**Kick-off: material transfer mobile robot**

A maker of solar cells is replacing its hand trolleys. It wants a battery-driven mobile robot that carries containers between process stations and hands them over without help. It buys through a framework contract that scores price and service; we plan 200 robots a year. Works cost is to stay under €20,000.

**Load.** Up to 200 kg in Euro containers, 800 × 600 or 600 × 400 mm, 120 mm high or more, with stiff double bases. The load's centre lies up to 200 mm above the base.

**Stations.** Their belts run at 500 mm and take containers either way round. A container may arrive 8 mm low and 20 mm off to the side. A hand-over may take 8 s. A full container must stay aboard even if its drive starts by mistake.

**Size.** At most 1,450 × 1,000 × 1,050 mm over everything, 400 kg empty, and turning on the spot within 1,700 mm.

**Driving.** 1.2 m/s on level floors with sills up to 3 mm; a stop within 0.8 m. One 8-hour shift on a 48 V battery, rolling half the time. It charges itself between jobs, and by hand when flat. Staff must be able to push a dead robot away.

**Surroundings.** Clean, dry halls at 10 to 35 °C, shared with people: ISO 3691-4 applies. No fans and no open grease. People lean on things, so allow 500 N sideways at the top edge.

**Our means.** We machine, weld, cut and bend sheet, coat and assemble in house. Regular suppliers cast, mould, form plastics, extrude, grind, plate, print and build circuit boards. Drives, sensors and controllers can be bought.

# The design

## What the numbers ask

Laden, the robot should weigh about 350 + 200 + 5 = 555 kg. Three cases size it: a laden stop, a full container half over the edge at a station, and a container driven into a closed exit.

| Choice | Taken | Rejected, and why |
|---|---|---|
| Container's way in | 600 side across | 800 side across: 810 between guides + 2 × 109 of guide and wall = 1,028 mm, over the 1,000 limit |
| Transfer | two toothed belts | driven rollers: three must lie under a 400 mm container, so nine over 1,100 mm, each with its own drive band |
| Driven wheels | on rockers with the rear castors | on springs: a laden stop needs 777 N, or 1.55 kN of wheel load at a friction of 0.5. A spring would press that hard always, 45% of the empty weight |
| Base covers | vacuum-formed | injection-moulded: I reckon €150,000 of moulds, €250 a robot over three years |

## A narrow base under a long module

The module is 1,250 × 828 mm. The base is 1,005 × 680, with ends curved at R530 about the turning centre (one cut flat at 475), so no corner swings wider than the ends. The wheels' axle lies at the module's middle. The farthest point, an optical head at the open end, turns within 1,530 mm.

## Keeping the driven wheels down

Each rocker pivots 175 mm behind the axle and carries a driven wheel at one end and a castor 185 mm away at the other. The wheel takes 185/360, about half, of whatever load reaches the pivot. Two further castors, which also swivel, are fixed to the frame at x 350. The container parks against bumpers at x −310, so its centre lies between pivot and fixed castors. With that centre 200 mm above the belts, I estimate that the fixed castors stay down up to 3.2 m/s²; a stop takes 1.4, the drives' peak 2.7.

- **Wheels:** 180 mm. Accelerating at 0.5 m/s² takes 278 N, rolling 109 N (coefficient 0.02), together 17 N m a wheel. A 1.27 N m servo through 20:1 gives 23 N m. A 1.4 m/s² stop takes 35 N m of the 69 peak.
- **Wheel bearings:** 1.2 kN, 35 mm outside the outer bearing and with 26 mm between the pair, loads that bearing with 2.8 kN. It measures 35 × 62 × 14 mm and sits in the bought reducer.
- **Pivot shaft:** 25 mm, C45. If a rocker's estimated 2.1 kN stood wholly on its wheel, 53.5 mm outside the cheek's middle, the moment is 112 N m. That is about 96 MPa at the keeper's slot.
- **Castors:** 100 mm, rated 350 kg. I estimate 210 kg on each fixed one as a full load leaves.

## Belts that meet a low container first

Two 50 mm T10 belts run 490 mm apart over polyethylene strips. At a friction of 0.25, 205 kg needs 500 N, or 20 N m at the pulleys. One 28 N m gear motor drives both through a duplex chain at 50 rpm, 0.2 m/s.

The decks end at x 583, behind the belts' noses, so a container up to 10 mm low touches moving belt first. Guides stand 610 mm apart and open to 654, which catches 27 mm of side error.

The belt beams are 60 mm aluminium extrusions. At hand-over, 981 N on each acts 270 mm beyond the last foot: 265 N m, about 11 MPa. Each wear strip has one fixed screw and slots with 3 mm of travel each way. Its farthest screw, 600 mm off, moves about 2 mm over 20 °C.

## A gate that holds against its own conveyor

A 10 mm stainless blade rises 39 mm above the belts and sinks out of the way; a hinged flap would need swing room at the station. At 0.2 m/s, 200 kg meets the 1,000 N/mm pad with 0.2 × √(200 × 10⁶) = 2.8 kN. The belts push on, so I size it for 4.3 kN.

The lifting nut stands 38 mm beside the blade, which has 32 mm of guide when raised. It would jam from a friction of 32/(2 × 38) = 0.42. Hence the guides are hard anodised and sealed with PTFE. At 0.2, lifting 18 N takes 34 N of the actuator's 100.

## Pieces that need few tools

| Pieces | Material | Process, and what it asks |
|---|---|---|
| Base frame, rockers, top plate | S235, 3–15 mm | laser, fold the battery tray, turn the bosses, weld; pivot and reducer seats bored after welding |
| Module frame | S235, tube with 3 mm wall and plate | saw or laser, drill, weld; rivet nuts |
| Wall posts, sills, feet | S235 | laser, fold, weld |
| Skins, bands, pan, hood | DC01, 1.5 mm (end panel 3) | laser, fold; relief at bends |
| Hatches | DC01, 2 mm | laser, flat |
| Base shells | ABS, 3 mm | vacuum form; 1° draft, openings routed |
| Light lenses | acrylic | laser, bent hot |
| Electronics plates | 6061, 6 mm | laser, tap, left bare |
| Decks | 6061, 4 mm | laser, countersink, anodise |
| Belt beams | 6063 | extrude, saw |
| Wear strips, slide rail, guide faces | HDPE | saw, drill or rout |
| Guide rails, gate blade, mouth plate | 304 | laser, fold where needed |
| Shafts and axles | C45 | turn, mill, grind |
| Idlers, gate guides, control panel | 6061 | turn or mill |
| Risers | S235 | turn |
| Brackets, caps, head plates, scanner cradles | S235 | laser, fold where needed; zinc-plate or powder-coat |
| Belts' tail plates | 6061, 12 mm | laser, drill, anodise |
| Charging block, contacts | acetal, copper | mill; laser |
| Gate pad | natural rubber | laser |
| Two circuit boards | FR4 | etch, place |

The cost aim favours laser-cut sheet and formed shells over costly tooling. The mass limit favours aluminium decks: in steel, the middle one alone would weigh about 8 kg more.

A 500 N push on a wall's top puts 222 N m into one post, about 30 MPa of S235's 235, and about 5 kN into an M8 foot screw, whose proof load is 21 kN in class 8.8.

## Seeing, stopping and staying alive

A safety scanner in each end looks out 150 mm above the floor. Four ultrasonic sensors watch the flanks under the module's overhang. A stop ramps the wheels down; then two contactors in series cut all drives and spring brakes close.

At the middle of each flank the ultrasonic sensors leave a wedge 67 mm deep unseen, where a turning robot could squeeze a hand or leg. So each skirt carries a pressure-sensitive edge, 420 mm long and 25 mm proud, that stops the drives. It stays 5 mm inside the wedge; whether the sensors overlook it is to be tested.

The safety controller holds turns on the spot to 0.25 rad/s. With 0.1 s to react and a ramp of 2 rad/s², the edge's ends, 210 mm from the middle, move on by 5.25 + 3.28 = 8.5 mm, within the edge's 10 mm of give. Laden, that ramp asks about 690 N of the wheels' estimated 970 N grip. While travelling, a limit of 0.08 rad/s keeps the ends within 8.9 mm. Both stops are to be tested.

For pushing, a small battery opens the brakes while a key is turned and a button held. Rolling a laden robot takes about 109 N, plus the drag of reducers and motors.

The pack is bought: 48 V, 40 Ah. Down to a tenth it gives 1,728 Wh, or 216 W for 8 h. Electronics take about 95 W. Half the time rolling laden averages 65 W at the floor. Contacts in the base's flat end charge it between jobs; a socket in the flank serves a flat pack.

## Cables, assembly and service

Most signal leads between the base's ends run in two ducts inside its spine, and the wheel drives' supplies outside it. Motor leads hang in loops at the rockers. One plugged harness joins base and module.

The base is welded, then gets its electronics, rockers, battery, top plate, shells and hatches. The module frame follows with gate and pan, then conveyor, decks, walls and skins. The skirts come with their edges screwed on from behind.

The battery slides out sideways behind a hatch. The base's electronics plates draw out once an end shell is off. Changing a belt means taking off the mouth plate and a side deck with its posts, slackening the idler and removing the beam's feet. I accept that for endless belts.

## Check against the brief

| Target | Verdict |
|---|---|
| 1,450 × 1,000 × 1,050 mm | met: 1,275 × 889 × 938 over heads, buttons and flank edge |
| 400 kg empty | to be weighed: about 350 kg expected |
| Turns within 1,700 mm | met: 1,530 |
| 200 kg | belts, drives and castors suffice by working; frame to be load-tested |
| 500 mm belts, 8 mm low, 20 mm aside | height met: 500; up to 10 low and 27 aside, belt and guides catch it; whether a full container then climbs the belt's nose, about 36° steep at 8 mm low, and slides inward is to be worked out and tested |
| Hand-over in 8 s | to be tested: 920 mm at 0.2 m/s plus 1 s for the gate, about 5.5 s before ramps |
| Held aboard | to be tested at 4.3 kN |
| 1.2 m/s | met: 1.4 at 150 rpm |
| Stop in 0.8 m | to be tested: 0.51 m plus reaction |
| 3 mm sills | to be tested: a slow climb needs about 790 N of an estimated 970 N grip |
| 8 h shift | to be tested; little margin without charging |
| Self and hand charging, pushing when dead | provided; to be tested |
| 500 N at the top edge | post and screws hold; sill, its welds and the rail's wall to be tested; a push on the open end's nose, where the post is a 6 mm flat bar, to be worked out |
| 10–35 °C, no fan or open grease | strips have room to grow; sealed conveyor bearings, lube-free chain, no fan; castors' swivel races and the gate's lead screw to be checked for open grease; the electronics' warmth under closed covers at 35 °C to be calculated and measured |
| ISO 3691-4 | to be assessed, and with it a hand caught above or below the flank edges |
| €20,000 | not costed, which must be done before release; formed shells, untooled sheet and bought drives serve it |

Weak spots, of which the first two stay open and I accept the rest:
- Past the flank edges' ends up to 30 mm stay unseen, room for fingers. A slimmer edge must fill the gap at each end, and turns must be slower still, as it gives less and lies farther out, where a stop takes about 12 mm at today's limits; neither is in the model yet.
- On a loss of power the brakes close at speed, and an empty robot skids. How far and how straight must be calculated, then tried, before release.
- The gate relies on its guides' coating.
- A container that sags rubs on the middle slide rail.
- A 5 mm sill, taken slowly with a full load, would need about 1,050 N, more than the wheels' grip.

design.py (build123d, millimetres) builds the pieces and their assembly, and ends with product, the parts list, where each made piece names the folder of its shop programs. Its other words: bodies: what moves as one, the first standing still; joins: how the copies of a body hold; joints: a tree, each at 0 in the pose drawn; stops: copies that meet at the end of a range; couples: gears, screws, belts and cables; rolls: how it runs on the floor; cables: drawn only; order: each copy with the way it comes from, and how far; show: about six seconds of the product at work; along: threaded on before the wire is fixed; carries: the load of its use; yearly: how many are made in a year; spec: the ratings, loads, sizes and flows of such a product; drives: what moves each axis; tools: tool points with their payload. Part 1 of 5:

FILE: design.py
"""Material transfer mobile robot: a differential-drive base under a twin-belt conveyor module.

X points to the open end, the control panel is on the near (-Y) wall, the origin is on the floor under the drive axle.
"""

import functools
import math
from collections import namedtuple
from contextlib import contextmanager

from build123d import *


# ---------------------------------------------------------------- module, outside
LENGTH, WIDTH, HEIGHT = 1250, 828, 910
SKIN = 1.5  # sheet of skins, bands and belly pan, and its inside bend radius
EDGE_BREAK = 0.3  # chamfer on the cut edges of sheets that a hand meets; the programs cut it, the solids leave it out
WALL = 76
FLARE_L, FLARE_W = 70, 48  # the walls thin towards the open end
SEAM_Z, SEAM = 462, 4
BAND_Z, BAND_CHAMFER = 380.5, 30
BAND_SCREW_X, BAND_SCREW_Z = 476, 417
SKIRT_L, SKIRT_Z, SKIRT_RETURN = 596, 238, 45
SKIRT_SCREW_Y, SKIRT_SCREW_Z = 385, 307
END_T, END_GAP = 3, 4  # closed end panel, and the slit between it and the inner skins
END_SCREW_Z = (520, 690, 860)
CAP_LIP, INNER_SKIN_Z = 22, 418
EDGE_SCREW_X, HIGH_SCREW_Z, LOW_SCREW_Z = 603, 866, 551
LIP_SCREW_X, LIP_SCREW_Z = 376, 899
FOOT_SCREW_X, FOOT_SCREW_Z = (-240, 215), 473
TOP_STOP_X = 312
DOUBLER, DOUBLER_T = 64, 3  # under each top mushroom
PANEL_L, PANEL_H, PANEL_T, PANEL_CORNER, PANEL_EDGE = 208, 178, 8, 18, 3
PANEL_X, PANEL_Z, PANEL_SCREW = -388, 745, 96
PANEL_WINDOW = (170, 160)  # opening in the skin
SCREEN_L, SCREEN_H, SCREEN_UP, SCREEN_CORNER = 92, 72, 17, 3.5
DISPLAY_HOLES, DISPLAY_THREAD = (130, 76), 4.5
BUTTON_PITCH, BUTTON_DOWN = 37.5, 62
STOP_SEAT_D, STOP_SEAT_DEEP = 38, 4  # behind the panel's mushroom
WALL_BUTTON_X, WALL_BUTTON_Z = (-211, -136), 749
STOP_HOLE, SMALL_BUTTON, LARGE_BUTTON = 22.3, 19, 22  # IEC 60947-5-1 hole, and the barrels of the metal buttons
STOP_H, STOP_TRAVEL, BUTTON_TRAVEL = 28, 4, 2
KEY_SWITCH_X, KEY_NOTCH = -136, (3.2, 12.95)  # brake key in the far wall, and the IEC 60947-5-1 notch of its hole
HEAD_Y, HEAD_Z, HEAD_SIZE, HEAD_HOLES = 398, 703, (22, 50, 20), 28  # optical head on the far wall's nose
END_X = LENGTH / 2
FACE_Y = WIDTH / 2 - SKIN
CHANNEL_Y = WIDTH / 2 - WALL
WALL_MID = WIDTH / 2 - WALL / 2

# ---------------------------------------------------------------- base, outside
BASE_R, BASE_W, BASE_CORNER = 530, 680, 80  # the ends are arcs about the turning centre
FRONT_X = 475  # the station end is cut off flat
SHELL_Z, SHELL_H, SHELL_T, SHELL_EDGE, SHELL_GAP = 28, 232, 3, 10, 1
DRAFT = 1
HATCH_L, HATCH_H, HATCH_CORNER, HATCH_T = 734, 182, 35, 2
HATCH_SCREW_X, HATCH_SCREW_UP = 352, (26, 143)
LUG_X, LUG_SCREW_UP = 183, 14
TOP_R, TOP_W, TOP_CORNER, TOP_FRONT, TOP_T, TOP_GAP = 506, 490, 30, 455, 10, 2
LENS_UP, LENS_H, LENS_T, LENS_INSET = 199, 10, 3, 3.2
LENS_CORNER_ARC, LENS_BOW_R, LENS_BOW_ARC = 51, 514, 28
LENS_SLOT_X, LENS_SLOT_Y = 371.5, 68.5  # where the light strip's slot ends, on the side and on the bow
NOTCH_X, NOTCH_Y, NOTCH_UP, NOTCH_CORNER, NOTCH_DRAFT = 406, 256, 160, 24, 2
ANTENNA_X, ANTENNA_Y, ANTENNA_H = 429, 274, 68
EYE_ANGLE, EYE_Z, EYE_D = 32, 100, 50  # round openings in the corners at the station end
GRILLE_L, GRILLE_W, GRILLE_PITCH, GRILLE_SLOTS, SPEAKER_Z = 50, 4, 10, 4, 62
SCAN_Z, SCAN_SLOT_H, SCAN_SLOT_CORNER, BOW_SLOT_L, FRONT_SLOT_L = 150, 24, 8, 280, 400  # the scanners look out through both ends
END_LUG_Y, BOW_LUG_ANGLE = 120, 14
CHARGE_Z, CHARGE_BLOCK = 68, (146, 40, 20)
CONTACT, CONTACT_Y, CONTACT_SUNK, CONTACT_HOLES, BLOCK_HOLES = (44, 28, 5), 32, 1, 22, 128
SERVICE_X, SERVICE_Y, SERVICE_W = 298, 324, 68  # isolator and charging socket in the far flank
ISOLATOR_Z, ISOLATOR_HOLE, ISOLATOR_HOLES, SOCKET_Z, SOCKET_HOLE = 162, 50, 52, 100, 25.5
LEDGE_Z = SHELL_Z + SHELL_H - SHELL_T
TOP_Z = LEDGE_Z + TOP_T
LEAN = math.tan(math.radians(DRAFT))
CORNER_Y = BASE_W / 2 - BASE_CORNER
CORNER_X = math.sqrt((BASE_R - BASE_CORNER) ** 2 - CORNER_Y**2)

# ---------------------------------------------------------------- base frame
CLEARANCE, FLOOR_T, FLOOR_INSET = 25, 8, 9
WEB_T, WEB_Y = 8, 96
WEB_WINDOW, WINDOW_X, WINDOW_Z = (124, 44, 12), -158, 138  # for cables
MOTOR_WINDOW = (-82, 41, 45, 140, 8)  # the wheel motor and its leads
BULKHEAD_WINDOW, PORT_Y, PORT_Z = (85, 44, 12), 177.5, 210  # for cables
BULKHEAD_X, BULKHEAD_W = 254, 481
RELIEF_Y, RELIEF_Z = 150, 90  # the bulkheads' lower corners are cut away where the castors swing past
CROSS_BEAM, TOP_SCREW_X, TOP_SCREW_Y, LEDGE_SCREW_Y = (60, 636, 12), 270, (80, 228), 295
SPEAKER_X, CHARGE_X, PORT_T = 495, 440, 6  # inner faces of the plates behind both ends
SHELF_T, CASTOR_SHELF, CONTROL_SHELF = 10, (400, 510), (385, 220)  # reach and width
CHEEK_T = 12
LUG = (20, 19, 10)  # welded blocks for the lowest cover screws
HATCH_BRACKET_T, HATCH_BRACKET_W, HATCH_FOOT_Y, HATCH_FOOT_HOLES = 5, 28, 314, 13
EYE_LUG_R, EYE_HOLES = 499, 66
BATTERY, BATTERY_X, BATTERY_HOLES = (144, 560, 152), 172.5, (90, 590)
BATTERY_PLUG_Y, BATTERY_PLUG_Z = 197, 185
TRAY_W, TRAY_L, TRAY_H, TRAY_T, TRAY_Z = 155, 620, 33, 3, 52  # battery tray
TRAY_KNEE, TRAY_FLARE, TRAY_TONGUE, TRAY_TAB, BATTERY_FOOT = 248, (24, 6), 134, (44, 24), (24, 610)
RISER_X, RISER_Y, RISER_D, SPIGOT_D, SPIGOT_H, RISER_THREAD = 300, 195, 50, 15.5, 2.5, 30
FLOOR_Z = CLEARANCE + FLOOR_T
BEAM_UNDER = LEDGE_Z - CROSS_BEAM[2]
BAY_X = BULKHEAD_X - WEB_T / 2
NOSE_X = BULKHEAD_X + WEB_T / 2
SHELL_END = {-1: BASE_R, 1: FRONT_X}
PORT_X = {-1: SPEAKER_X, 1: CHARGE_X}

# ---------------------------------------------------------------- running gear
WHEEL_D, WHEEL_W, TRACK = 180, 50, 600
WHEEL_RATIO = 20  # 3000 rpm at the motor give 1.4 m/s
RIM_D, WHEEL_WEB, WHEEL_PILOT, WHEEL_PCD = 156, 12, 32, 50
ROCKER_REACH, PIVOT_D, PIVOT_PLAY, PIVOT_THREAD, ROCK = 175, 25, 0.04, 20, 3.3
ROCKER_Y, ROCKER_T, ROCKER_EYE, ROCKER_BELLY = 254, 15, 60, 33
BOSS_D, BOSS_L, BUSH_D, BUSH_L, BUSH_FLANGE = 48, 40, 28, 16.5, 1.5
KEEPER, KEEPER_HOLES, KEEPER_BITE, KEEPER_PLAY = (56, 26, 6), 34, 4, 0.3
CAP_D, CAP_T, END_FLOAT, SHIM = 40, 5, 0.4, 2  # shims are picked from 0 to 4 to suit the weldment
PAD_L, PAD_W, GUSSET = 90, 106, (80, 20, 8)
BUFFER_D, BUFFER_H, BUFFER_ARM, BUFFER_Y = 20, 20, 62, 264
HEEL_FROM, HEEL_TO, HEEL_ROCK = 75, 90, 4.5  # a rocker's hard stops, and the swing at which they stand on the floor plate
CASTOR_X, REAR_CASTOR_X, CASTOR_Y, CASTOR_H, CASTOR_D, CASTOR_W, CASTOR_TRAIL = 350, -360, 200, 128, 100, 40, 38
CASTOR_PLATE, CASTOR_HOLES, CASTOR_ROOM, REAR_CASTOR_ROOM = (85, 100, 5), (60, 80), 186, 196
REDUCER_PILOT, REDUCER_PCD, REDUCER_FLANGE, REDUCER_BACK, REDUCER_FRONT = 76, 96, 10, 82, 39
SERVO_SIDE, SERVO_PILOT, SERVO_PCD, SERVO_SHAFT, SERVO_FLANGE = 60, 50, 70, 14, 8  # 60 mm servo face
SERVO_L, BRAKE_L, ENCODER_L = 80, 32, 22
AXLE_Z = WHEEL_D / 2
CHEEK_Y = BULKHEAD_W / 2
PIVOT_X = -ROCKER_REACH  # the frame stands on this pivot and on the fixed castors, and the load parks between them
SHIM_Y = ROCKER_Y + BOSS_L + BUSH_FLANGE
PIVOT_L = 2 * (SHIM_Y + SHIM + END_FLOAT)
KEEPER_UP = PIVOT_D / 2 - KEEPER_BITE + KEEPER[1] / 2

# ---------------------------------------------------------------- module frame
RAIL_W, RAIL_H, RAIL_WALL = 40, 80, 3
TUBE_W, TUBE_H, TUBE_WALL = 60, 30, 3
END_TUBE_X, GATE_TUBE_X = -500, 500
PAN_SCREW_Y, PAN_TOP, PAN_PLUG_HOLE = 345, 484, 44
STAY = (34, 92, 6)
SILL_T, SILL_WINDOW, SILL_CABLE_X, SILL_CABLE_Y = 4, (110, 20, 8), -60, 356
WALL_FOOT, WALL_FOOT_X, WALL_SCREW_Z, WALL_THREAD, KEY_HOLE = (30, 76, 15), (-545, -255, 197, 456), (399, 445), 18, 18
POST_T, POST_FLANGE, POST_TOP, POST_CABLE_Z = 3, 32, 884, (600, 790)
NOSE_POST_W, NOSE_POST_T, MOUTH_POST_X = 32, 6, 480
POST_X = (-EDGE_SCREW_X, *FOOT_SCREW_X, MOUTH_POST_X)
FRAME_Z = SEAM_Z - RAIL_H
TUBE_TOP = FRAME_Z + TUBE_H
RAIL_Y = FACE_Y - RAIL_W / 2
RAIL_L = LENGTH - 2 * BAND_CHAMFER
TUBE_L = 2 * (FACE_Y - RAIL_W)
TUBE_X = (END_TUBE_X, -RISER_X, RISER_X, GATE_TUBE_X)
POST_W = WALL - 2 * SKIN
POST_Z = SEAM_Z + SILL_T
POST_HOLE = END_X - END_T - EDGE_SCREW_X

# ---------------------------------------------------------------- conveyor
TRANSFER_Z, BELT_Y, BELT_W, HEAD_X, CENTRES, BELT_TEETH = 500, 245, 50, -530, 1100, 25
T10_PITCH, T10_TOOTH, T10_BACK, T10_CORD = 10, 2.5, 2, 0.94  # DIN 7721 belt section
LINK_PITCHES, LINK_TEETH, LINK_SLOPE, LINK_Y = 14, 18, 8, 140  # chain from motor to shaft
CHAIN_PITCH, CHAIN_ROLLER, CHAIN_INSIDE, CHAIN_ROWS, CHAIN_W, CHAIN_H, TOOTH_W = 9.525, 6.35, 5.72, 10.24, 22, 8.2, 5.2  # ISO 606 06B-2
PULLEY_HUB, PULLEY_HUB_D = 14, 42
SHAFT_D, SHAFT_PLAY, SHAFT_L = 20, 0.02, 572
KEY_W, KEY_L, KEY_DEEP = 6, 32, 3.5  # DIN 6885 A
BEAM, BEAM_FROM, BEAM_TO = 60, -482, 522
SLOT_MOUTH, SLOT_LIP, SLOT_W, SLOT_DEEP = 8.2, 4.5, 16, 12.2  # slot 8 of the profile systems
STRIP_LIP, STRIP_SCREW_X, SUNK = 3, (-450, -150, 150, 450), 0.5
STRIP_FIXED_X, STRIP_SLIDE = STRIP_SCREW_X[2], 6  # one screw fixes a wear strip; it grows with heat along slots under the others
END_PLATE_T, HEAD_PLATE_SCREWS, TAIL_PLATE_SCREWS, TAIL_NOSE, TAKE_UP = 12, (80, 120, 160), (-70, -110), 30, 6
UNIT_BOLTS, UNIT_FLANGE, UNIT_GRUB, UNIT_RIM = 90, 12, 28.8, 14.1  # UCFL204
IDLER_L, IDLER_FLANGE_D, IDLER_FLANGE, IDLER_BORE, IDLER_SEAT = 57, 79, 2.5, 30, 13
AXLE_D, AXLE_PLAY, CLIP_GROOVE, CLIP_SLOT = 15, 0.01, 14.3, 1.1  # DIN 471 groove
BEARING_D, BEARING_W, SEAT_TIGHT = 35, 11, 0.02  # 6202 in an N7 seat
FOOT_T, FOOT_W, FOOT_H, FOOT_L, FOOT_SCREW, FOOT_HOLES = 5, 46, 68, 42, 31, 24
GEARHEAD, GEARHEAD_L, GEARHEAD_PCD, GEARHEAD_Y, MOTOR_PLATE_T, MOTOR_SLIDE = 90, 70, 104, 98, 8, 6
BELT_MOTOR_L = 75
DECK_T, DECK_GAP, DECK_POST, DECK_POST_Y, SIDE_POST_Y = 4, 2, 80, 168, 324
NIP = 31  # from a pulley's axis to the deck's edge, which leaves 4 mm to the belt
DECK_TO, MOUTH_Z, MOUTH_LEG, MOUTH_SCREW_Y, MOUTH_SCREW_Z = 583, 489, 23, (165, 330), 474  # a load up to 10 low meets the running belts first
STOP_T, STOP_W, STOP_Z, STOP_ARCH, BUMPER_D, BUMPER_STUD, BUMPER_Y = 12, 416, 528, 240, 30, 23, (25, 125)
STOP_SWITCH_Y, SWITCH_NOSE, STOP_CABLE_Z = 182, 18, 440
COVER_POST, COVER_THREAD = 140, 10  # hood over the conveyor's drive
BEARER_FROM, BEARER_TO, BEARER_W, BEARER_T = -315, 538, 40, 15  # under the middle of the carrier
SLIDE_W, SLIDE_DROP, SLIDE_FROM, SLIDE_SCREW_X = 20, 1, -310, (-270, -85, 100, 285, 470)  # its top lies 1 under the belts
GUIDE_Y, GUIDE_Z, GUIDE_H, GUIDE_T, GUIDE_FACE = 305, 531, 50, 5, 8
GUIDE_FROM, GUIDE_TO, LEAD_IN, LEAD_ANGLE, GUIDE_NOSE = -615, 520, 80, 10, 60
FACE_SCREW_X, FACE_SUNK = (-560, -310, -60, 190, 440), 1
TOTE, TOTE_TRAVEL, PAYLOAD = (800, 600, 120), 450, 200  # Euro container that bears the rated load
TOTE_BASE, TOTE_SKIN, TOTE_RIB_PITCH = 30, 3, 50  # its welded double base
LOAD_EYE_X, MOUTH_EYE_X, WALL_EYE_Z, DOCK_EYE_Y, DOCK_EYE_Z = -200, 530, 600, -185, 435
NOSE_EYE, NOSE_EYE_Y, NOSE_EYE_Z, NOSE_EYE_HOLES, NOSE_EYE_WINDOW = (8, 32, 14), 397, 528, 22, 7  # beam outboard of the gate
PULLEY_R = BELT_TEETH * T10_PITCH / (2 * math.pi) - T10_CORD
IDLER_R = PULLEY_R - T10_TOOTH
BELT_Z = TRANSFER_Z - T10_BACK - PULLEY_R
TAIL_X = HEAD_X + CENTRES
STRIP_T = IDLER_R - BEAM / 2
STRIP_SLOT_X = [x for x in STRIP_SCREW_X if x != STRIP_FIXED_X]
AXLE_L = BEAM + 2 * END_PLATE_T
CLIP_AT = IDLER_L / 2 - IDLER_SEAT + BEARING_W
LINK_CENTRES = LINK_PITCHES * CHAIN_PITCH
SPROCKET_R = CHAIN_PITCH / (2 * math.sin(math.pi / LINK_TEETH))
MOTOR_X = HEAD_X + LINK_CENTRES * math.cos(math.radians(LINK_SLOPE))
MOTOR_Z = BELT_Z - LINK_CENTRES * math.sin(math.radians(LINK_SLOPE))
DECK_Z = TUBE_TOP + DECK_POST
DECK_FROM = END_T + DECK_GAP - END_X
DECK_W = 2 * (BELT_Y - DECK_GAP) - BEAM
STOP_X = -RISER_X - TUBE_W / 2
COVER_Z = TUBE_TOP + COVER_POST
BEARER_POST = DECK_POST - BEARER_T
SLIDE_T = TRANSFER_Z - SLIDE_DROP - DECK_Z
SLIDE_RAMP = SLIDE_T * math.tan(math.radians(GUIDE_NOSE))
NOSE_EYE_X = END_X - SKIN - NOSE_EYE[0] / 2
GUIDE_SPACER = CHANNEL_Y - GUIDE_Y - GUIDE_FACE - GUIDE_T
KEY_Y = (-BELT_Y - 22, LINK_Y - 9, BELT_Y + 22)

# ---------------------------------------------------------------- gate
GATE_X, GATE_STROKE, BLADE_W, BLADE_H, BLADE_T, BLADE_Z = 600, 50, 240, 94, 10, 445
GATE_PAD = (160, 52, 10)  # about 1000 N/mm
GATE_SHELF_Z, GATE_SHELF_T, GATE_SHELF_W, GATE_CABLE_Y = 428, 6, 300, 65
RIB_T, RIB_Y, RIB_TIP, RIB_SCREW_X, RIB_THREAD = 15, 132, 11, 545, 12
GATE_MOTOR_X, GATE_MOTOR_HOLES, GATE_LEAD, NUT_PCD, NUT_FLANGE = 562, 31, 2, 16, 3.5  # NEMA 17 face
GATE_GUIDE, GATE_GUIDE_Y, GROOVE_W, GROOVE_DEEP = (44, 57, 49), 85, 10.6, 35.3
GUIDE_BOLTS, PIN_D, PIN_L, PIN_RIDGE, PIN_SLOT, PIN_Y, PIN_Z, GATE_EYE_Z, GATE_EYE_THREAD = 26, 5, 40, 0.08, 10, 93, 458, 466, 22
ARM_T, ARM_W, ARM_DROP, ARM_HOLES, ARM_SCREW_Z = 3, 50, 34, 28, 460
NUT_Z = GATE_SHELF_Z + 1 + GATE_STROKE

# ---------------------------------------------------------------- electrics
Case = namedtuple("Case", "length width height plugs fins")
COMPUTER, SAFETY, WIRELESS = Case(150, 110, 55, 8, 14), Case(144, 100, 55, 9, 0), Case(80, 70, 28, 3, 0)
DRIVE, CONVERTER, BUS = Case(130, 70, 32, 6, 12), Case(130, 90, 38, 3, 12), Case(90, 40, 34, 4, 0)
DECK_CONTROLLER, GATE_DRIVER, GYRO = Case(110, 80, 55, 5, 0), Case(70, 50, 26, 3, 6), Case(40, 40, 22, 1, 0)
BELT_DRIVER, FLANK_MONITOR = Case(130, 70, 32, 5, 12), Case(100, 50, 30, 6, 0)
RELAY, RESERVE = Case(50, 30, 30, 3, 0), Case(110, 60, 40, 1, 0)
CASE_FOOT, CASE_EAR, PLUG_L = 2.5, 12, 14
PLATE_FROM, PLATE_TO, PLATE_W, PLATE_T, PLATE_SCREW_X = 264, 460, 470, 6, 450
RUNNER_Y, RUNNER_H, RUNNER_T, RUNNER_NOSE, RUNNER_HOOK = 80, 40, 12, 12, 8
DECK_TRAY, DECK_TRAY_SCREW_Y = (650, 290), 125
POWER_BOARD, DECK_BOARD, BOARD_T, BOARD_MARGIN, BOARD_POST = (110, 80), (150, 80), 1.6, 5, 10
CONTACTOR_X, CONTACTOR_Y, CONTACTOR_HOLES, CONTACTOR_H, FUSE_HOLES = 400, (60, 115, 170), 58, 42, 84
SCANNER_BACK, SCANNER_SIDE, SCANNER_HOLES, SCANNER_HOLE_UP, SCANNER_BEAM = 60, 102, 44, 22, 55
CRADLE_T, CRADLE_SCREW, CRADLE_HOLES, SCANNER_SHELF_L, CABLE_WELL = 3, 66, 70, 105, (282, 20)
FLANK_X, FLANK_Y, FLANK_SENSOR, FLANK_REACH, FLANK_HOLES = 570, 345, (22, 50, 14), 43, 38
FLANK_FAN, FLANK_EDGE = 110, 10  # the fan's edge leans this far out from the flank, and so passes the skirt
TOUCH_EDGE, TOUCH_RAIL, TOUCH_Z, TOUCH_SCREW_X = (420, 25, 25), 8, 350, (60, 180)  # pressure-sensitive edge on each skirt, in the wedge between the fans
TOUCH_LEAD = (188, 330)  # where its lead passes the belly pan
BRACKET_X, BRACKET_W, BRACKET_T, BRACKET_FOOT, BRACKET_HOLES, HARNESS_UP = 110, 44, 3, 30, 30, 32  # harness socket
RESISTOR_HOLES = ((-9.15, -9.9), (9.15, 9.9))
CAMERA_HOLES, CAMERA_POST, SPEAKER_HOLES = 84, 40, 44
DUCT, DUCT_Z, DUCT_HOLES = (440, 32, 40), 228, 360
GROMMETS = {  # hole, wall and bore
    "Post grommet": (20, POST_T, 15), "Tray grommet": (40, PLATE_T, 30), "Shelf grommet": (16, GATE_SHELF_T, 10),
    "Scanner grommet": (32, SHELF_T, 19), "Harness grommet": (32, TOP_T, 19), "Stop grommet": (20, STOP_T, 14),
    "Pan grommet": (12, SKIN, 7),
}
EDGINGS = {"Web edging": (WEB_WINDOW, WEB_T), "Bulkhead edging": (BULKHEAD_WINDOW, WEB_T), "Sill edging": (SILL_WINDOW, SILL_T)}
SHELF_Z = CASTOR_H + SHELF_T
PLATE_Z = SHELF_Z + RUNNER_H + PLATE_T
CRADLE_Z = SCAN_Z - SCANNER_BEAM - CRADLE_T
DECK_TRAY_Z = TUBE_TOP + PLATE_T
FLANK_AIM = FLANK_EDGE + FLANK_FAN / 2

# ---------------------------------------------------------------- standard fasteners
PITCH = {3: 0.5, 4: 0.7, 5: 0.8, 6: 1, 8: 1.25, 10: 1.5, 12: 1.75}
CLEAR = {3: 3.4, 4: 4.5, 5: 5.5, 6: 6.6, 8: 9, 10: 11, 12: 12.5}
KEY_SIZE = {3: 2.5, 4: 3, 5: 4, 6: 5, 8: 6, 10: 8, 12: 10}
CAP_HEAD = {3: 5.5, 4: 7, 5: 8.5, 6: 10, 8: 13, 10: 16, 12: 18}
BUTTON_HEAD = {4: 7.6, 5: 9.5, 6: 10.5}
SUNK_HEAD = {4: 8.96, 5: 11.2, 6: 13.44}
NUTS = {5: (8, 4.7), 6: (10, 5.2), 8: (13, 6.8)}  # across flats, height
WASHERS = {8: (8.4, 16, 1.6), 10: (10.5, 20, 2), 12: (13, 24, 2.5)}  # bore, outside, thickness
CLINCH_HOLE, CLINCH_BODY = {4: 5.4, 5: 6.4, 6: 8.7}, {4: (7.9, 2), 5: (8.7, 2), 6: (11, 4)}
RIVET_NUTS, RIVET_HEAD = {4: (6.1, 9, 5), 5: (7, 10, 5.5), 6: (9, 11.5, 6.5)}, 1.5  # hole, length as set, thread; depth of the head

X, Y, Z = Vector(1, 0, 0), Vector(0, 1, 0), Vector(0, 0, 1)
ABOVE = (Align.CENTER, Align.CENTER, Align.MIN)
BELOW = (Align.CENTER, Align.CENTER, Align.MAX)
CUT = Mode.SUBTRACT
NEAR, FAR = -1, 1
SIDES = {NEAR: "near", FAR: "far"}


def at(x, y, z, up=Z, along=None):
    """A place whose own z points 'up' and whose own x points 'along'."""
    return Location(Plane((x, y, z), along or (Y if abs(up.X) > 0.9 else X), up))


def upright(x, y, z, facing):
    """A place on a wall: its own z is 'facing', its own y points to the ceiling."""
    return at(x, y, z, facing, Z.cross(facing))


# Places of the bought electrics; the plates under them take their holes from these
CONTROL_UNITS = {
    "Navigation computer": (COMPUTER, at(-385, -135, PLATE_Z, Z, -Y)),
    "Safety controller": (SAFETY, at(-380, 40, PLATE_Z, Z, -Y)),
    "Wireless client": (WIRELESS, at(-365, 178, PLATE_Z, Z, -Y)),
}
POWER_UNITS = {
    "Converter": (CONVERTER, at(362, -188, PLATE_Z)),
    "Bus block": (BUS, at(335, 110, PLATE_Z, Z, Y)),
    "Precharge relay": (RELAY, at(440, 12, PLATE_Z, Z, Y)),
}
DECK_UNITS = {
    "Belt driver": (BELT_DRIVER, at(-190, 100, DECK_TRAY_Z, Z, -X)),
    "Deck controller": (DECK_CONTROLLER, at(20, 100, DECK_TRAY_Z, Z, -X)),
    "Gate driver": (GATE_DRIVER, at(200, 100, DECK_TRAY_Z, Z, -X)),
    "Flank monitor": (FLANK_MONITOR, at(213, -55, DECK_TRAY_Z, Z, -X)),
    "Brake battery": (RESERVE, at(62, -108, DECK_TRAY_Z)),
}
GYRO_AT = at(-125, 0, FLOOR_Z, Z, -X)
FUSES = {"Main fuse": at(345, 212, PLATE_Z), "Control fuse": at(420, -76, PLATE_Z, Z, -Y)}
RESISTOR_AT = at(355, 18, PLATE_Z)
POWER_BOARD_AT = at(345, -45, PLATE_Z + BOARD_POST)
DECK_BOARD_AT = at(-100, -70, DECK_TRAY_Z + BOARD_POST)
WHEEL_DRIVE_X, WHEEL_DRIVE_Z = -75, 212
FLANK_AT = [Pos(x, y, BAND_Z) * Rot(0, 0, math.copysign(FLANK_AIM, -x * y)) * at(0, 0, 0, -Z, Y * -x) for x in (-FLANK_X, FLANK_X) for y in (-FLANK_Y, FLANK_Y)]

# Keyed sockets on the maker's two boards; those of brake battery, button 5 and optical head take no other lead
POWER_SOCKETS = {name: (-32, 12 * k - 24) for k, name in enumerate(("computer", "near light", "module", "far light", "safety"))}
POWER_SOCKETS |= {"supply": (17, -31)} | {f"K{k + 1}": (43, 25 - 13 * k) for k in range(4)}
DECK_ROWS = {
    -30: ("panel stop", "button 1", "button 2", "button 3", "button 4", "button 5", "near nose"),
    -10: ("near end", "far end", "near stop", "near mouth", "dock", "near gate", "reserve"),
    30: ("brake key", "load", "far stop", "optical head", "far mouth", "far nose", "far gate"),
}
DECK_SOCKETS = {name: (18 * (k - 3), y) for y, row in DECK_ROWS.items() for k, name in enumerate(row)} | {"controller": (0, 10), "supply": (52, 10)}


# ================================================================ features that many pieces share
def both(*values):
    return [s * v for v in values for s in SIDES]


def grid(wide, high, x=0, y=0):
    return [(x + u / 2, y + v / 2) for u in both(wide) for v in both(high)]


def ring(circle, count, start=0):
    turns = [math.radians(start + 360 * k / count) for k in range(count)]
    return [(circle / 2 * math.cos(a), circle / 2 * math.sin(a)) for a in turns]


def case_holes(case):
    return grid(case.length + CASE_EAR, case.width - 16)


def board_holes(size):
    return grid(*(side - 2 * BOARD_MARGIN for side in size))


def under(place, points):
    """Where the points of a placed unit fall on the level plate that carries it."""
    return [tuple((place * Pos(*p)).position)[:2] for p in points]


def holes(d, points):
    with Locations(*points):
        Circle(d / 2, mode=CUT)


def panel(x0, y0, x1, y1, corner=0, mode=Mode.ADD):
    with Locations(((x0 + x1) / 2, (y0 + y1) / 2)):
        if corner:
            RectangleRounded(abs(x1 - x0), abs(y1 - y0), corner, mode=mode)
        else:
            Rectangle(abs(x1 - x0), abs(y1 - y0), mode=mode)


def block(x0, x1, y0, y1, z0, z1, mode=Mode.ADD):
    with Locations(((x0 + x1) / 2, (y0 + y1) / 2, (z0 + z1) / 2)):
        Box(abs(x1 - x0), abs(y1 - y0), abs(z1 - z0), mode=mode)


def disc(d, z0, z1, mode=Mode.ADD):
    with Locations((0, 0, (z0 + z1) / 2)):
        Cylinder(d / 2, abs(z1 - z0), mode=mode)


def drill(d, deep, places):
    with Locations(*places):
        Cylinder(d / 2, deep, align=BELOW, mode=CUT)


def tap_blind(d, deep, places):
    """A blind thread, drilled three pitches deeper than it is tapped."""
    drill(d, deep, places)
    drill(d - PITCH[d], deep + 3 * PITCH[d], places)


def countersink(d, sunk, through, places):
    """The seat of an ISO 10642 head that lies 'sunk' under the face."""
    mouth = SUNK_HEAD[d] / 2 + sunk
    drill(CLEAR[d], through, places)
    with Locations(*places):
        Cone(d / 2, mouth, mouth - d / 2, align=BELOW, mode=CUT)


def seat_rivet_nuts(d, wall, places):
    r = RIVET_NUTS[d][0] / 2
    drill(2 * r, wall, places)
    with Locations(*places):
        Cone(r, r + RIVET_HEAD, RIVET_HEAD, align=BELOW, mode=CUT)


def windows(size, points):
    with Locations(*points):
        RectangleRounded(*size, mode=CUT)


def folded(points, t):
    """Section of folded sheet: one face runs through the points, the metal lies to its left, inside radius t."""
    face = [Vector(*p) for p in points]
    ways = [(b - a).normalized() for a, b in zip(face, face[1:])]
    pairs = list(zip([ways[0], *ways], [*ways, ways[-1]]))
    back = [p + Z.cross(a + b) * (t / (1 + a.dot(b))) for p, (a, b) in zip(face, pairs)]
    with BuildSketch() as section:
        Polygon(*face, *back[::-1], align=None)
        for p, q, (a, b) in list(zip(face, back, pairs))[1:-1]:
            outer, inner = (p, q) if a.cross(b).Z > 0 else (q, p)
            fillet(section.vertices().sort_by_distance(inner)[0], t)
            fillet(section.vertices().sort_by_distance(outer)[0], 2 * t)
    return section.sketch


def bowed(radius, width, corner, inset=0, front=None):
    """Plan with straight sides and ends that are arcs about the middle; 'front' cuts the +x end off flat."""
    with BuildSketch() as plan:
        Circle(radius - inset)
        Rectangle(width - 2 * inset, 3 * radius, mode=Mode.INTERSECT)
        fillet(plan.vertices(), corner - inset)
        if front:
            panel(-width, inset - front, width, -2 * radius, mode=CUT)
            fillet(plan.vertices().group_by(Axis.Y)[0], corner / 2 - inset)
    return plan.sketch.rotate(Axis.Z, 90)


def end_fixings(end, inset, z):
    """The two places that hold a shell's end, seen with that end towards +x; their own x points outward."""
    if end > 0:
        return [Pos(FRONT_X - inset, y, z) for y in both(END_LUG_Y)]
    return [Rot(0, 0, a) * Pos(BASE_R - inset, 0, z) for a in both(BOW_LUG_ANGLE)]


# ================================================================ base frame, one weldment
def make_floor_plate():
    with BuildPart() as plate:
        with BuildSketch():
            add(bowed(BASE_R, BASE_W, BASE_CORNER, FLOOR_INSET, FRONT_X))
            for s in SIDES:  # room for wheel and reducer
                panel(-85, s * 228, 85, s * BASE_W, 12, CUT)
            holes(CASTOR_ROOM, [(CASTOR_X, y) for y in both(CASTOR_Y)])
            holes(REAR_CASTOR_ROOM, [(REAR_CASTOR_X, y) for y in both(CASTOR_Y)])  # these also rise and fall with the rockers
            holes(50, [(0, 0)])  # the floor camera looks through here
            holes(6, [(x, 0) for x in both(CAMERA_HOLES / 2)] + grid(2 * BUFFER_ARM, 2 * BUFFER_Y, PIVOT_X))
            holes(5, [p for x in both(HATCH_SCREW_X) for p in grid(HATCH_FOOT_HOLES, 2 * HATCH_FOOT_Y, x)])
            holes(4, under(GYRO_AT, case_holes(GYRO)))
        extrude(amount=FLOOR_T)
    return plate.part


def make_spine_web():
    with BuildPart() as web:
        with BuildSketch(Plane((0, -FLOOR_Z, 0))):  # heights count from the floor
            panel(-BAY_X, FLOOR_Z, BAY_X, BEAM_UNDER)
            panel(CROSS_BEAM[0] / 2 - BULKHEAD_X + 0.5, FLOOR_Z, BULKHEAD_X - CROSS_BEAM[0] / 2 - 0.5, LEDGE_Z)
            panel(BATTERY_X - TRAY_W / 2 - 3, TRAY_Z, BAY_X + 20, 211, 4, CUT)  # battery
            panel(*MOTOR_WINDOW, CUT)
            windows(WEB_WINDOW, [(WINDOW_X, WINDOW_Z)])
            holes(PIVOT_D + 5, [(PIVOT_X, AXLE_Z)])
            holes(4, [(WHEEL_DRIVE_X + u, WHEEL_DRIVE_Z + v) for u, v in case_holes(DRIVE)])
            holes(CLEAR[4], [(x, DUCT_Z) for x in both(DUCT_HOLES / 2)])
        extrude(amount=WEB_T / 2, both=True)
    return web.part


def make_bulkhead():
    with BuildPart() as bulkhead:
        with BuildSketch(Plane((0, -FLOOR_Z, 0))):
            panel(-CHEEK_Y, FLOOR_Z, CHEEK_Y, BEAM_UNDER)
            panel(-86, 186, 86, LEDGE_Z + 20, 10, CUT)  # mouths of both ducts
            windows(BULKHEAD_WINDOW, [(y, PORT_Z) for y in both(PORT_Y)])
            for s in SIDES:
                panel(s * RELIEF_Y, 0, s * BULKHEAD_W, RELIEF_Z, 20, CUT)
        extrude(amount=WEB_T / 2, both=True)
    return bulkhead.part


def end_web(reach):
    with BuildPart() as web:
        with BuildSketch():
            panel(0, 0, reach - NOSE_X, CASTOR_H - FLOOR_Z)
        extrude(amount=WEB_T / 2, both=True)
    return web.part


def make_nose_web():
    return end_web(CHARGE_X)


def make_tail_web():
    return end_web(SPEAKER_X)


def make_pivot_cheek():
    low, high, back = FLOOR_Z - AXLE_Z, BEAM_UNDER - AXLE_Z, NOSE_X - ROCKER_REACH
    with BuildPart() as cheek:
        with BuildSketch():
            Polygon((-70, low), (back, low), (back, high), (45, high), (-70, 25), align=None)
            holes(PIVOT_D, [(0, 0)])  # H7, reamed in line after welding
        extrude(amount=CHEEK_T / 2, both=True)
    return cheek.part


def make_keeper_cheek():
    """The near cheek alone places the shaft; the keeper's screws go in from outside."""
    with BuildPart() as cheek:
        add(make_pivot_cheek())
        countersink(6, SUNK, CHEEK_T, [at(x, KEEPER_UP, -CHEEK_T / 2, -Z) for x in both(KEEPER_HOLES / 2)])
    return cheek.part


def make_cross_beam():
    with BuildPart() as beam:
        with BuildSketch():
            RectangleRounded(*CROSS_BEAM[:2], 8)
            holes(10, [(TOP_SCREW_X - BULKHEAD_X, y) for y in both(*TOP_SCREW_Y)])
            holes(5, [(0, y) for y in both(LEDGE_SCREW_Y)])
        extrude(amount=CROSS_BEAM[2])
    return beam.part


def shelf(end, reach, width):
    with BuildSketch() as outline:
        panel(NOSE_X, -width / 2, reach, width / 2)
        fillet(outline.vertices().group_by(Axis.X)[-1], 10)
        holes(GROMMETS["Scanner grommet"][0], [(CABLE_WELL[0], end * CABLE_WELL[1])])
    return outline.sketch


def make_castor_shelf():
    half = SCANNER_SIDE / 2 + 13
    with BuildPart() as plate:
        with BuildSketch(Plane((-NOSE_X, 0, 0))):
            add(shelf(1, *CASTOR_SHELF))
            panel(CHARGE_X - SCANNER_SHELF_L - 2, -half, FRONT_X, half, 8, CUT)  # scanner
            for y in both(CASTOR_Y):
                holes(8, grid(*CASTOR_HOLES, CASTOR_X, y))
        extrude(amount=SHELF_T)
    return plate.part


def make_control_shelf():
    with BuildPart() as plate:
        extrude(Pos(-NOSE_X, 0) * shelf(-1, *CONTROL_SHELF), SHELF_T)
    return plate.part


def make_shelf_gusset():
    """Ties the shelf over a fixed castor to the runner beside it."""
    long, high = CASTOR_SHELF[1] / 2 - RUNNER_Y - RUNNER_T / 2 - 10, RUNNER_H - 6
    with BuildPart() as gusset:
        with BuildSketch(Plane.XZ):
            Polygon((0, 0), (long, 0), (long, 10), (long / 3, high), (0, high), align=None)
        extrude(amount=WEB_T / 2, both=True)
    return gusset.part


def make_plate_runner():
    """An electronics plate slides in on a pair of these, under their hooks, and takes a screw in each nose."""
    slot, tip = RUNNER_H + PLATE_T + 0.4, PLATE_FROM + RUNNER_HOOK
    with BuildPart() as runner:
        with BuildSketch(Plane((-NOSE_X, 0, 0), X, -Y)):
            Polygon((NOSE_X, 0), (CONTROL_SHELF[0] - 8, 0), (PLATE_SCREW_X - 30, RUNNER_H - RUNNER_NOSE), (PLATE_TO, RUNNER_H - RUNNER_NOSE), (PLATE_TO, RUNNER_H),
                    (PLATE_FROM, RUNNER_H), (PLATE_FROM, slot), (tip - 3, slot), (tip, slot + 1.5), (tip, slot + 7), (NOSE_X, slot + 7), align=None)
        extrude(amount=RUNNER_T / 2, both=True)
        drill(6, RUNNER_NOSE, [(PLATE_SCREW_X - NOSE_X, 0, RUNNER_H)])
    return runner.part


def make_scanner_shelf():
    """Between the webs of either end. Origin: its top face, under the scanner's axis."""
    front = CHARGE_X - FRONT_X + SCANNER_BACK
    with BuildPart() as plate:
        with BuildSketch():
            panel(front - SCANNER_SHELF_L, WEB_T / 2 - WEB_Y, front, WEB_Y - WEB_T / 2)
            holes(6, [(-CRADLE_SCREW, y) for y in both(CRADLE_HOLES / 2)])
        extrude(amount=-WEB_T)
    return plate.part


def make_speaker_plate():
    with BuildPart() as plate:
        with BuildSketch(Plane((0, -FLOOR_Z, 0))):
            panel(-WEB_Y - WEB_T, FLOOR_Z, WEB_Y + WEB_T, CRADLE_Z)
            holes(46, [(0, SPEAKER_Z)])
            holes(4, grid(SPEAKER_HOLES, SPEAKER_HOLES, 0, SPEAKER_Z))
        extrude(amount=PORT_T)
    return plate.part


def make_charge_plate():
    with BuildPart() as plate:
        with BuildSketch(Plane((0, -FLOOR_Z, 0))):
            panel(-WEB_Y - WEB_T, FLOOR_Z, WEB_Y + WEB_T, CRADLE_Z)
            panel(-55, CHARGE_Z - 13, 55, CHARGE_Z + 13, 8, CUT)  # the live screws stand free in this window
            holes(5, [(u, CHARGE_Z) for u in both(BLOCK_HOLES / 2)])
        extrude(amount=PORT_T)
    return plate.part


def make_service_plate():
    with BuildPart() as plate:
        with BuildSketch(Plane((0, -FLOOR_Z, 0))) as outline:
            panel(-SERVICE_W / 2, FLOOR_Z, SERVICE_W / 2, ISOLATOR_Z + SERVICE_W / 2)
            fillet(outline.vertices().group_by(Axis.Y)[-1], 6)
            holes(SOCKET_HOLE, [(0, SOCKET_Z)])
            holes(ISOLATOR_HOLE, [(0, ISOLATOR_Z)])
            holes(4, grid(ISOLATOR_HOLES, ISOLATOR_HOLES, 0, ISOLATOR_Z))
        extrude(amount=PORT_T)
    return plate.part


def make_cover_lug():
    """Its face leans with the covers; the origin is the foot of that face."""
    deep, high, t = LUG
    screw = SHELL_Z + LUG_SCREW_UP - FLOOR_Z
    with BuildPart() as lug:
        with BuildSketch(Plane.XZ):
            Polygon((-deep, 0), (0, 0), (-high * LEAN, high), (-deep, high), align=None)
        extrude(amount=t / 2, both=True)
        tap_blind(5, 10, [at(-screw * LEAN, 0, screw, Vector(1, 0, LEAN))])
    return lug.part


def make_sensor_lug():
    with BuildPart() as lug:
        with BuildSketch() as outline:
            panel(-EYE_HOLES / 2 - 8, 0, EYE_HOLES / 2 + 8, EYE_Z - FLOOR_Z + 20)
            fillet(outline.vertices().group_by(Axis.Y)[-1], 10)
            holes(4, [(u, EYE_Z - FLOOR_Z) for u in both(EYE_HOLES / 2)])
        extrude(amount=PORT_T)
    return lug.part


def make_battery_tray():
    """The pack enters between flared wings at +y, and meets the tab at -y when its screw holes line up."""
    half, t, stop, root = TRAY_W / 2, TRAY_T, BATTERY[1] / 2 + 0.2 + TRAY_T, TRAY_KNEE - 3 * TRAY_T
    with BuildPart() as tray:
        extrude(Plane.XZ * folded([(-half, TRAY_H), (-half, 0), (half, 0), (half, TRAY_H)], t), root, both=True)
        block(-TRAY_TONGUE / 2, TRAY_TONGUE / 2, -TRAY_L / 2, TRAY_L / 2, 0, t)
        block(-TRAY_TAB[0] / 2 - t, TRAY_TAB[0] / 2 + t, -TRAY_L, 3 * t - stop, 0, t, CUT)  # bend reliefs
        extrude(Plane.YZ * folded([(-stop, TRAY_TAB[1]), (-stop, 0), (0, 0)], t), TRAY_TAB[0] / 2, both=True)
        for s in SIDES:
            wing = [(s * half, root), (s * half, TRAY_KNEE), (s * (half + TRAY_FLARE[1]), TRAY_KNEE + TRAY_FLARE[0])]
            extrude(Pos(0, 0, 3 * t) * folded(wing[::s], t), TRAY_H - 3 * t, dir=Z)
        drill(CLINCH_HOLE[6], t, [(x, y, t) for x, y in grid(*BATTERY_HOLES)])
    return tray.part


def make_hatch_bracket():
    """Carries two hatch screws; it comes off to let the rocker out."""
    t, high = HATCH_BRACKET_T, HATCH_SCREW_UP[1] + 8
    reach = BASE_W / 2 - HATCH_T - (FLOOR_Z - SHELL_Z) * LEAN - HATCH_FOOT_Y
    with BuildPart() as bracket:
        extrude(Plane.XZ * folded([(-reach - 12, 0), (0, 0), (-high * LEAN, high)], t), HATCH_BRACKET_W / 2, both=True)
        drill(CLEAR[5], t, [(-reach, y, t) for y in both(HATCH_FOOT_HOLES / 2)])
        for up in HATCH_SCREW_UP:
            z = SHELL_Z + up - FLOOR_Z
            drill(5, t + 1, [at(-z * LEAN, 0, z, Vector(1, 0, LEAN))])
    return bracket.part


def make_top_plate():
    with BuildPart() as plate:
        with BuildSketch():
            add(bowed(TOP_R, TOP_W, TOP_CORNER, 0, TOP_FRONT))
            holes(CLEAR[10], [(x, y) for x in both(TOP_SCREW_X) for y in both(*TOP_SCREW_Y)])
            holes(SPIGOT_D + 0.5, grid(2 * RISER_X, 2 * RISER_Y))
            holes(GROMMETS["Harness grommet"][0], [(0, 0)])
        extrude(amount=TOP_T)
    return plate.part


def make_riser():
    high = FRAME_Z - TOP_Z
    with BuildPart() as riser:
        disc(RISER_D, 0, high)
        chamfer(riser.edges().filter_by(GeomType.CIRCLE), 1)
        disc(SPIGOT_D, -SPIGOT_H, high + SPIGOT_H)
        ends = riser.edges().filter_by(GeomType.CIRCLE).sort_by(Axis.Z)
        chamfer([ends[0], ends[-1]], 0.5)
        tap_blind(12, RISER_THREAD, [at(0, 0, high + SPIGOT_H), at(0, 0, -SPIGOT_H, -Z)])
    return riser.part


# ================================================================ base covers
@functools.cache
def hull(inset, notched, below=0):
    """The base's skin as one solid, or a body 'inset' inside it that reaches 'below' its rim."""
    with BuildPart() as body:
        plan = Pos(0, 0, -below) * bowed(BASE_R, BASE_W, BASE_CORNER, inset - below * LEAN, FRONT_X if notched else None)
        extrude(plan, SHELL_H - inset + below, taper=DRAFT)
        if notched:  # open corners for the antennas
            floor = NOTCH_UP - inset
            for s in SIDES:
                with BuildSketch(Plane.XY.offset(floor)):
                    panel(NOTCH_X - inset, s * (NOTCH_Y - inset), BASE_R + 80, s * (BASE_W / 2 + 80), NOTCH_CORNER + inset)
                extrude(amount=100, taper=-NOTCH_DRAFT, mode=CUT)
            inland = bowed(BASE_R, BASE_W, BASE_CORNER, inset + 6).face()
            roots = body.edges().filter_by_position(Axis.Z, floor - 0.1, floor + 0.1)
            fillet([e for e in roots if inland.is_inside((e.center().X, e.center().Y, 0))], 6 + inset)
            flanks = [f for f in body.faces() if f.bounding_box().min.Z < 1 < f.bounding_box().max.Z]
            rim = [e for f in flanks for e in f.edges() if e.bounding_box().min.Z > floor - 1 and e.center().Z < SHELL_H - inset - 1]
            fillet(rim, SHELL_EDGE + 2 - inset)
        fillet(body.edges().group_by(Axis.Z)[-1], SHELL_EDGE - inset)
    return body.part

def half_shell(notched):
    """A formed half of the base's skin, with its bow towards +x."""
    with BuildPart() as shell:
        add(hull(0, notched))
        add(hull(SHELL_T, notched, 5), mode=CUT)
        split(bisect_by=Plane.YZ.offset(SHELL_GAP))  # the halves meet behind the skirts
        with BuildSketch(Plane.XZ):
            RectangleRounded(HATCH_L + 2 * SHELL_GAP, 2 * (HATCH_H + SHELL_GAP), HATCH_CORNER + SHELL_GAP)
        extrude(amount=BASE_W, both=True, mode=CUT)
        extrude(Pos(0, 0, SHELL_H - 7) * bowed(TOP_R, TOP_W, TOP_CORNER, -TOP_GAP, TOP_FRONT if notched else None), 10, mode=CUT)
        drill(CLEAR[5], SHELL_T, [(BULKHEAD_X, y, SHELL_H) for y in both(LEDGE_SCREW_Y)])
        drill(CLEAR[5], 8, [place * at(0, 0, 0, X) for place in end_fixings(1 if notched else -1, -2, LUG_SCREW_UP)])
        with BuildSketch(Plane.YZ.offset(CHARGE_X)):  # scanner's slot
            with Locations((0, SCAN_Z - SHELL_Z)):
                RectangleRounded(FRONT_SLOT_L if notched else BOW_SLOT_L, SCAN_SLOT_H, SCAN_SLOT_CORNER)
        extrude(amount=100, mode=CUT)
    return shell.part


def make_light_shell():
    with BuildPart() as shell:
        add(half_shell(False))
        for s in SIDES:  # each light strip's slot is cut from the side and from the bow
            with BuildSketch(Plane.XZ.offset(-s * CORNER_Y)):
                with Locations((LENS_SLOT_X + 35, LENS_UP)):
                    SlotOverall(70, LENS_H)
            extrude(amount=-s * BASE_CORNER, mode=CUT)
            with BuildSketch(Plane.YZ.offset(CORNER_X)):
                with Locations((s * (LENS_SLOT_Y + 125), LENS_UP)):
                    SlotOverall(250, LENS_H)
            extrude(amount=200, mode=CUT)
        with BuildSketch(Plane.YZ.offset(SPEAKER_X)):  # speaker grille
            with Locations((0, SPEAKER_Z - SHELL_Z)), GridLocations(0, GRILLE_PITCH, 1, GRILLE_SLOTS):
                SlotOverall(GRILLE_L, GRILLE_W)
        extrude(amount=50, mode=CUT)
    return shell.part


def make_station_shell():
    with BuildPart() as shell:
        add(half_shell(True))
        drill(EYE_D, 20, [Rot(0, 0, a) * at(BASE_R + 2, 0, EYE_Z - SHELL_Z, X) for a in both(EYE_ANGLE)])
        drill(CLEAR[6], SHELL_T, [(ANTENNA_X, y, NOTCH_UP) for y in both(ANTENNA_Y)])
        with BuildSketch(Plane.YZ.offset(CHARGE_X)):  # charging contacts
            with Locations((0, CHARGE_Z - SHELL_Z)):
                RectangleRounded(CHARGE_BLOCK[0] + 4, CHARGE_BLOCK[1] + 4, 8)
        extrude(amount=50, mode=CUT)
    return shell.part


HATCH_SCREWS = [(x, up) for x in both(HATCH_SCREW_X) for up in HATCH_SCREW_UP] + [(x, LUG_SCREW_UP) for x in both(LUG_X)]


def make_side_hatch():
    with BuildPart() as hatch:
        with BuildSketch() as outline:
            panel(-HATCH_L / 2, 0, HATCH_L / 2, HATCH_H)
            fillet(outline.vertices().group_by(Axis.Y)[-1], HATCH_CORNER)
            fillet(outline.vertices().group_by(Axis.Y)[0], 2)
            holes(CLEAR[5], HATCH_SCREWS)
        extrude(amount=-HATCH_T)
    return hatch.part


def make_service_hatch():
    """The far hatch, with openings for the isolator's knob and the charging socket."""
    with BuildPart() as hatch:
        add(make_side_hatch())
        for d, z in ((ISOLATOR_HOLE + 4, ISOLATOR_Z), (36, SOCKET_Z)):
            drill(d, HATCH_T, [(-SERVICE_X, z - SHELL_Z)])
    return hatch.part


def light_band(behind, t):
    """Plan of a strip that follows corner and bow, 'behind' the lens's face; between the two arcs lies a short flat."""
    corner = BASE_CORNER - LENS_INSET
    with BuildSketch() as band:
        with BuildLine():
            tips = []
            for y in (behind, behind + t):
                Line((0, y), (LENS_T, y))
                tips.append((JernArc((0, y), (-1, 0), corner - y, -LENS_CORNER_ARC) @ 1, JernArc((LENS_T, y), (1, 0), LENS_BOW_R - y, LENS_BOW_ARC) @ 1))
            for outer, inner in zip(*tips):
                Line(outer, inner)
        make_face()
    return band.sketch


def make_light_lens():
    high = LENS_H - 0.2  # glue gap
    with BuildPart() as lens:
        extrude(light_band(0, LENS_T), high / 2, both=True)
        across = [e for e in lens.edges().filter_by(GeomType.LINE) if abs(e.length - LENS_T) < 0.01 and abs(e.center().X) > 10]
        fillet(across, high / 2 - 0.2)
    return lens.part


def make_charge_block():
    wide, high, t = CHARGE_BLOCK
    with BuildPart() as insulator:
        with BuildSketch():
            RectangleRounded(wide, high, 6)
            holes(CLEAR[5], [(u, 0) for u in both(BLOCK_HOLES / 2)] + [(y + u, 0) for y in both(CONTACT_Y) for u in both(CONTACT_HOLES / 2)])
        extrude(amount=t)
        with BuildSketch(Plane.XY.offset(t)):
            with GridLocations(2 * CONTACT_Y, 0, 2, 1):
                RectangleRounded(CONTACT[0] + 0.6, CONTACT[1] + 0.6, 6.3)
        extrude(amount=-CONTACT_SUNK, mode=CUT)
    return insulator.part


def make_charge_contact():
    wide, high, t = CONTACT
    with BuildPart() as contact:
        with BuildSketch():
            RectangleRounded(wide, high, 6)
        extrude(amount=t)
        countersink(5, 0, t, [(u, 0, t) for u in both(CONTACT_HOLES / 2)])
    return contact.part


def electrics_plate(way, tapped, small=()):
    """An aluminium heat spreader in the bow at +x or -x, with its origin at its inner edge. It draws out once the shell is off."""
    with BuildPart() as plate:
        with BuildSketch(Plane((-way * PLATE_FROM, 0, 0))):
            panel(way * PLATE_FROM, -PLATE_W / 2, way * PLATE_TO, PLATE_W / 2, 6)
            panel(0, CABLE_WELL[1] - 18, way * (CABLE_WELL[0] + 16), CABLE_WELL[1] + 18, 10, CUT)  # cables from below
            holes(CLEAR[6], [(way * PLATE_SCREW_X, y) for y in both(RUNNER_Y)])
            holes(4, tapped)
            if small:
                holes(3, small)
        extrude(amount=-PLATE_T)
    return plate.part


def unit_holes(units):
    return [p for case, place in units.values() for p in under(place, case_holes(case))]


BRACKET_SCREWS = [(BRACKET_FOOT - 8, y) for y in both(BRACKET_HOLES / 2)]
CONTACTOR_SCREWS = [(CONTACTOR_X + u, y) for y in CONTACTOR_Y for u in both(CONTACTOR_HOLES / 2)]
FUSE_SCREWS = [p for place in FUSES.values() for p in under(place, [(u, 0) for u in both(FUSE_HOLES / 2)])]


def make_control_plate():
    return electrics_plate(-1, unit_holes(CONTROL_UNITS))


def make_power_plate():
    small = under(POWER_BOARD_AT, board_holes(POWER_BOARD)) + under(RESISTOR_AT, RESISTOR_HOLES)
    return electrics_plate(1, unit_holes(POWER_UNITS) + CONTACTOR_SCREWS + FUSE_SCREWS, small)


def make_deck_tray():
    with BuildPart() as tray:
        with BuildSketch():
            RectangleRounded(*DECK_TRAY, 6)
            holes(CLEAR[6], grid(2 * RISER_X, 2 * DECK_TRAY_SCREW_Y))
            holes(GROMMETS["Tray grommet"][0], [(0, 0)])  # the harness comes up with its plug on
            holes(4, unit_holes(DECK_UNITS) + under(Pos(BRACKET_X, 0), BRACKET_SCREWS))
            holes(3, under(DECK_BOARD_AT, board_holes(DECK_BOARD)))
            holes(20, [(x, 0) for x in both(RISER_X)])  # the bearer's posts stand on the tubes
        extrude(amount=PLATE_T)
    return tray.part


def make_socket_bracket():
    t = BRACKET_T
    with BuildPart() as bracket:
        extrude(Plane.XZ * folded([(0, HARNESS_UP + BRACKET_W / 2), (0, 0), (BRACKET_FOOT, 0)], t), BRACKET_W / 2, both=True)
        drill(SOCKET_HOLE, t, [at(0, 0, HARNESS_UP, -X)])
        drill(CLEAR[4], t, [(*p, t) for p in BRACKET_SCREWS])
    return bracket.part


def bare_board(size):
    with BuildPart() as board:
        with BuildSketch():
            Rectangle(*size)
            holes(3.2, board_holes(size))
        extrude(amount=BOARD_T)
    return board.part


def make_power_board():
    return bare_board(POWER_BOARD)


def make_deck_board():
    return bare_board(DECK_BOARD)


def make_scanner_cradle():
    t, half = CRADLE_T, SCANNER_SIDE / 2 + CRADLE_T
    with BuildPart() as cradle:
        extrude(Plane.YZ.offset(-CRADLE_SCREW - 12) * folded([(-half, 38), (-half, 0), (half, 0), (half, 38)], t), CRADLE_SCREW + 52, dir=X)
        drill(CLEAR[6], t, [(-CRADLE_SCREW, y, t) for y in both(CRADLE_HOLES / 2)])
        drill(6.2, t, [at(x, s * half, t + SCANNER_HOLE_UP, Y * s) for s in SIDES for x in both(SCANNER_HOLES / 2)])  # play to level the beam
    return cradle.part


# ================================================================ suspension
def make_rocker_arm():
    """About its pivot: the wheel lies at -x, the castor at +x."""
    tip, pad = PIVOT_X - REAR_CASTOR_X + PAD_L / 2, CASTOR_H - AXLE_Z
    with BuildPart() as arm:
        with BuildSketch() as outline:
            Polygon((-ROCKER_REACH, -ROCKER_BELLY), (82, -ROCKER_BELLY), (118, pad - 4), (tip, pad - 4), (tip, pad + 36), (70, pad + 36), (-ROCKER_REACH, 45), align=None)
            fillet([v for v in outline.vertices() if v.X > 0 and v.Y > 0], 8)
            for s in SIDES:  # the heels take over from the rubber stops, and keep the motor off the frame
                with Locations(Rot(0, 0, s * HEEL_ROCK)):
                    panel(s * HEEL_FROM, FLOOR_Z - AXLE_Z, s * HEEL_TO, 0, 2)
            fillet([v for v in outline.vertices() if math.isclose(v.Y, -ROCKER_BELLY) and v.X > ROCKER_EYE - ROCKER_REACH], 4)
            with Locations((-ROCKER_REACH, 0)):
                Circle(ROCKER_EYE)
            holes(REDUCER_PILOT, [(-ROCKER_REACH, 0)])  # H7
            holes(8, [(x - ROCKER_REACH, y) for x, y in ring(REDUCER_PCD, 6, 30)])
            holes(BOSS_D + 0.3, [(0, 0)])
        extrude(amount=ROCKER_T / 2, both=True)
    return arm.part


def make_rocker_boss():
    with BuildPart() as boss:
        disc(BOSS_D, 0, BOSS_L)
        disc(BUSH_D, 0, BOSS_L, CUT)  # H7, bored after welding
        chamfer(boss.edges().filter_by(GeomType.CIRCLE), 1)
    return boss.part


def make_castor_pad():
    with BuildPart() as pad:
        with BuildSketch() as outline:
            panel(-PAD_L / 2, ROCKER_Y - CASTOR_Y - PAD_W, PAD_L / 2, ROCKER_Y - CASTOR_Y)
            fillet(outline.vertices().group_by(Axis.Y)[0], 8)
            holes(8, grid(*CASTOR_HOLES))
        extrude(amount=SHELF_T)
    return pad.part


def make_pad_gusset():
    long, high, t = GUSSET
    with BuildPart() as gusset:
        with BuildSketch(Plane.XZ):
            Polygon((0, 0), (long, 0), (long, 5), (15, high), (0, high), align=None)
        extrude(amount=t / 2, both=True)
    return gusset.part


def make_pivot_shaft():
    with BuildPart() as shaft:
        Cylinder((PIVOT_D - PIVOT_PLAY) / 2, PIVOT_L)
        chamfer(shaft.edges().filter_by(GeomType.CIRCLE), 1)
        block(PIVOT_D / 2 - KEEPER_BITE, PIVOT_D, -PIVOT_D, PIVOT_D, -CHEEK_Y - KEEPER_PLAY, KEEPER[2] + KEEPER_PLAY - CHEEK_Y, CUT)  # slot for the keeper
        tap_blind(10, PIVOT_THREAD, [at(0, 0, s * PIVOT_L / 2, Z * s) for s in SIDES])
    return shaft.part
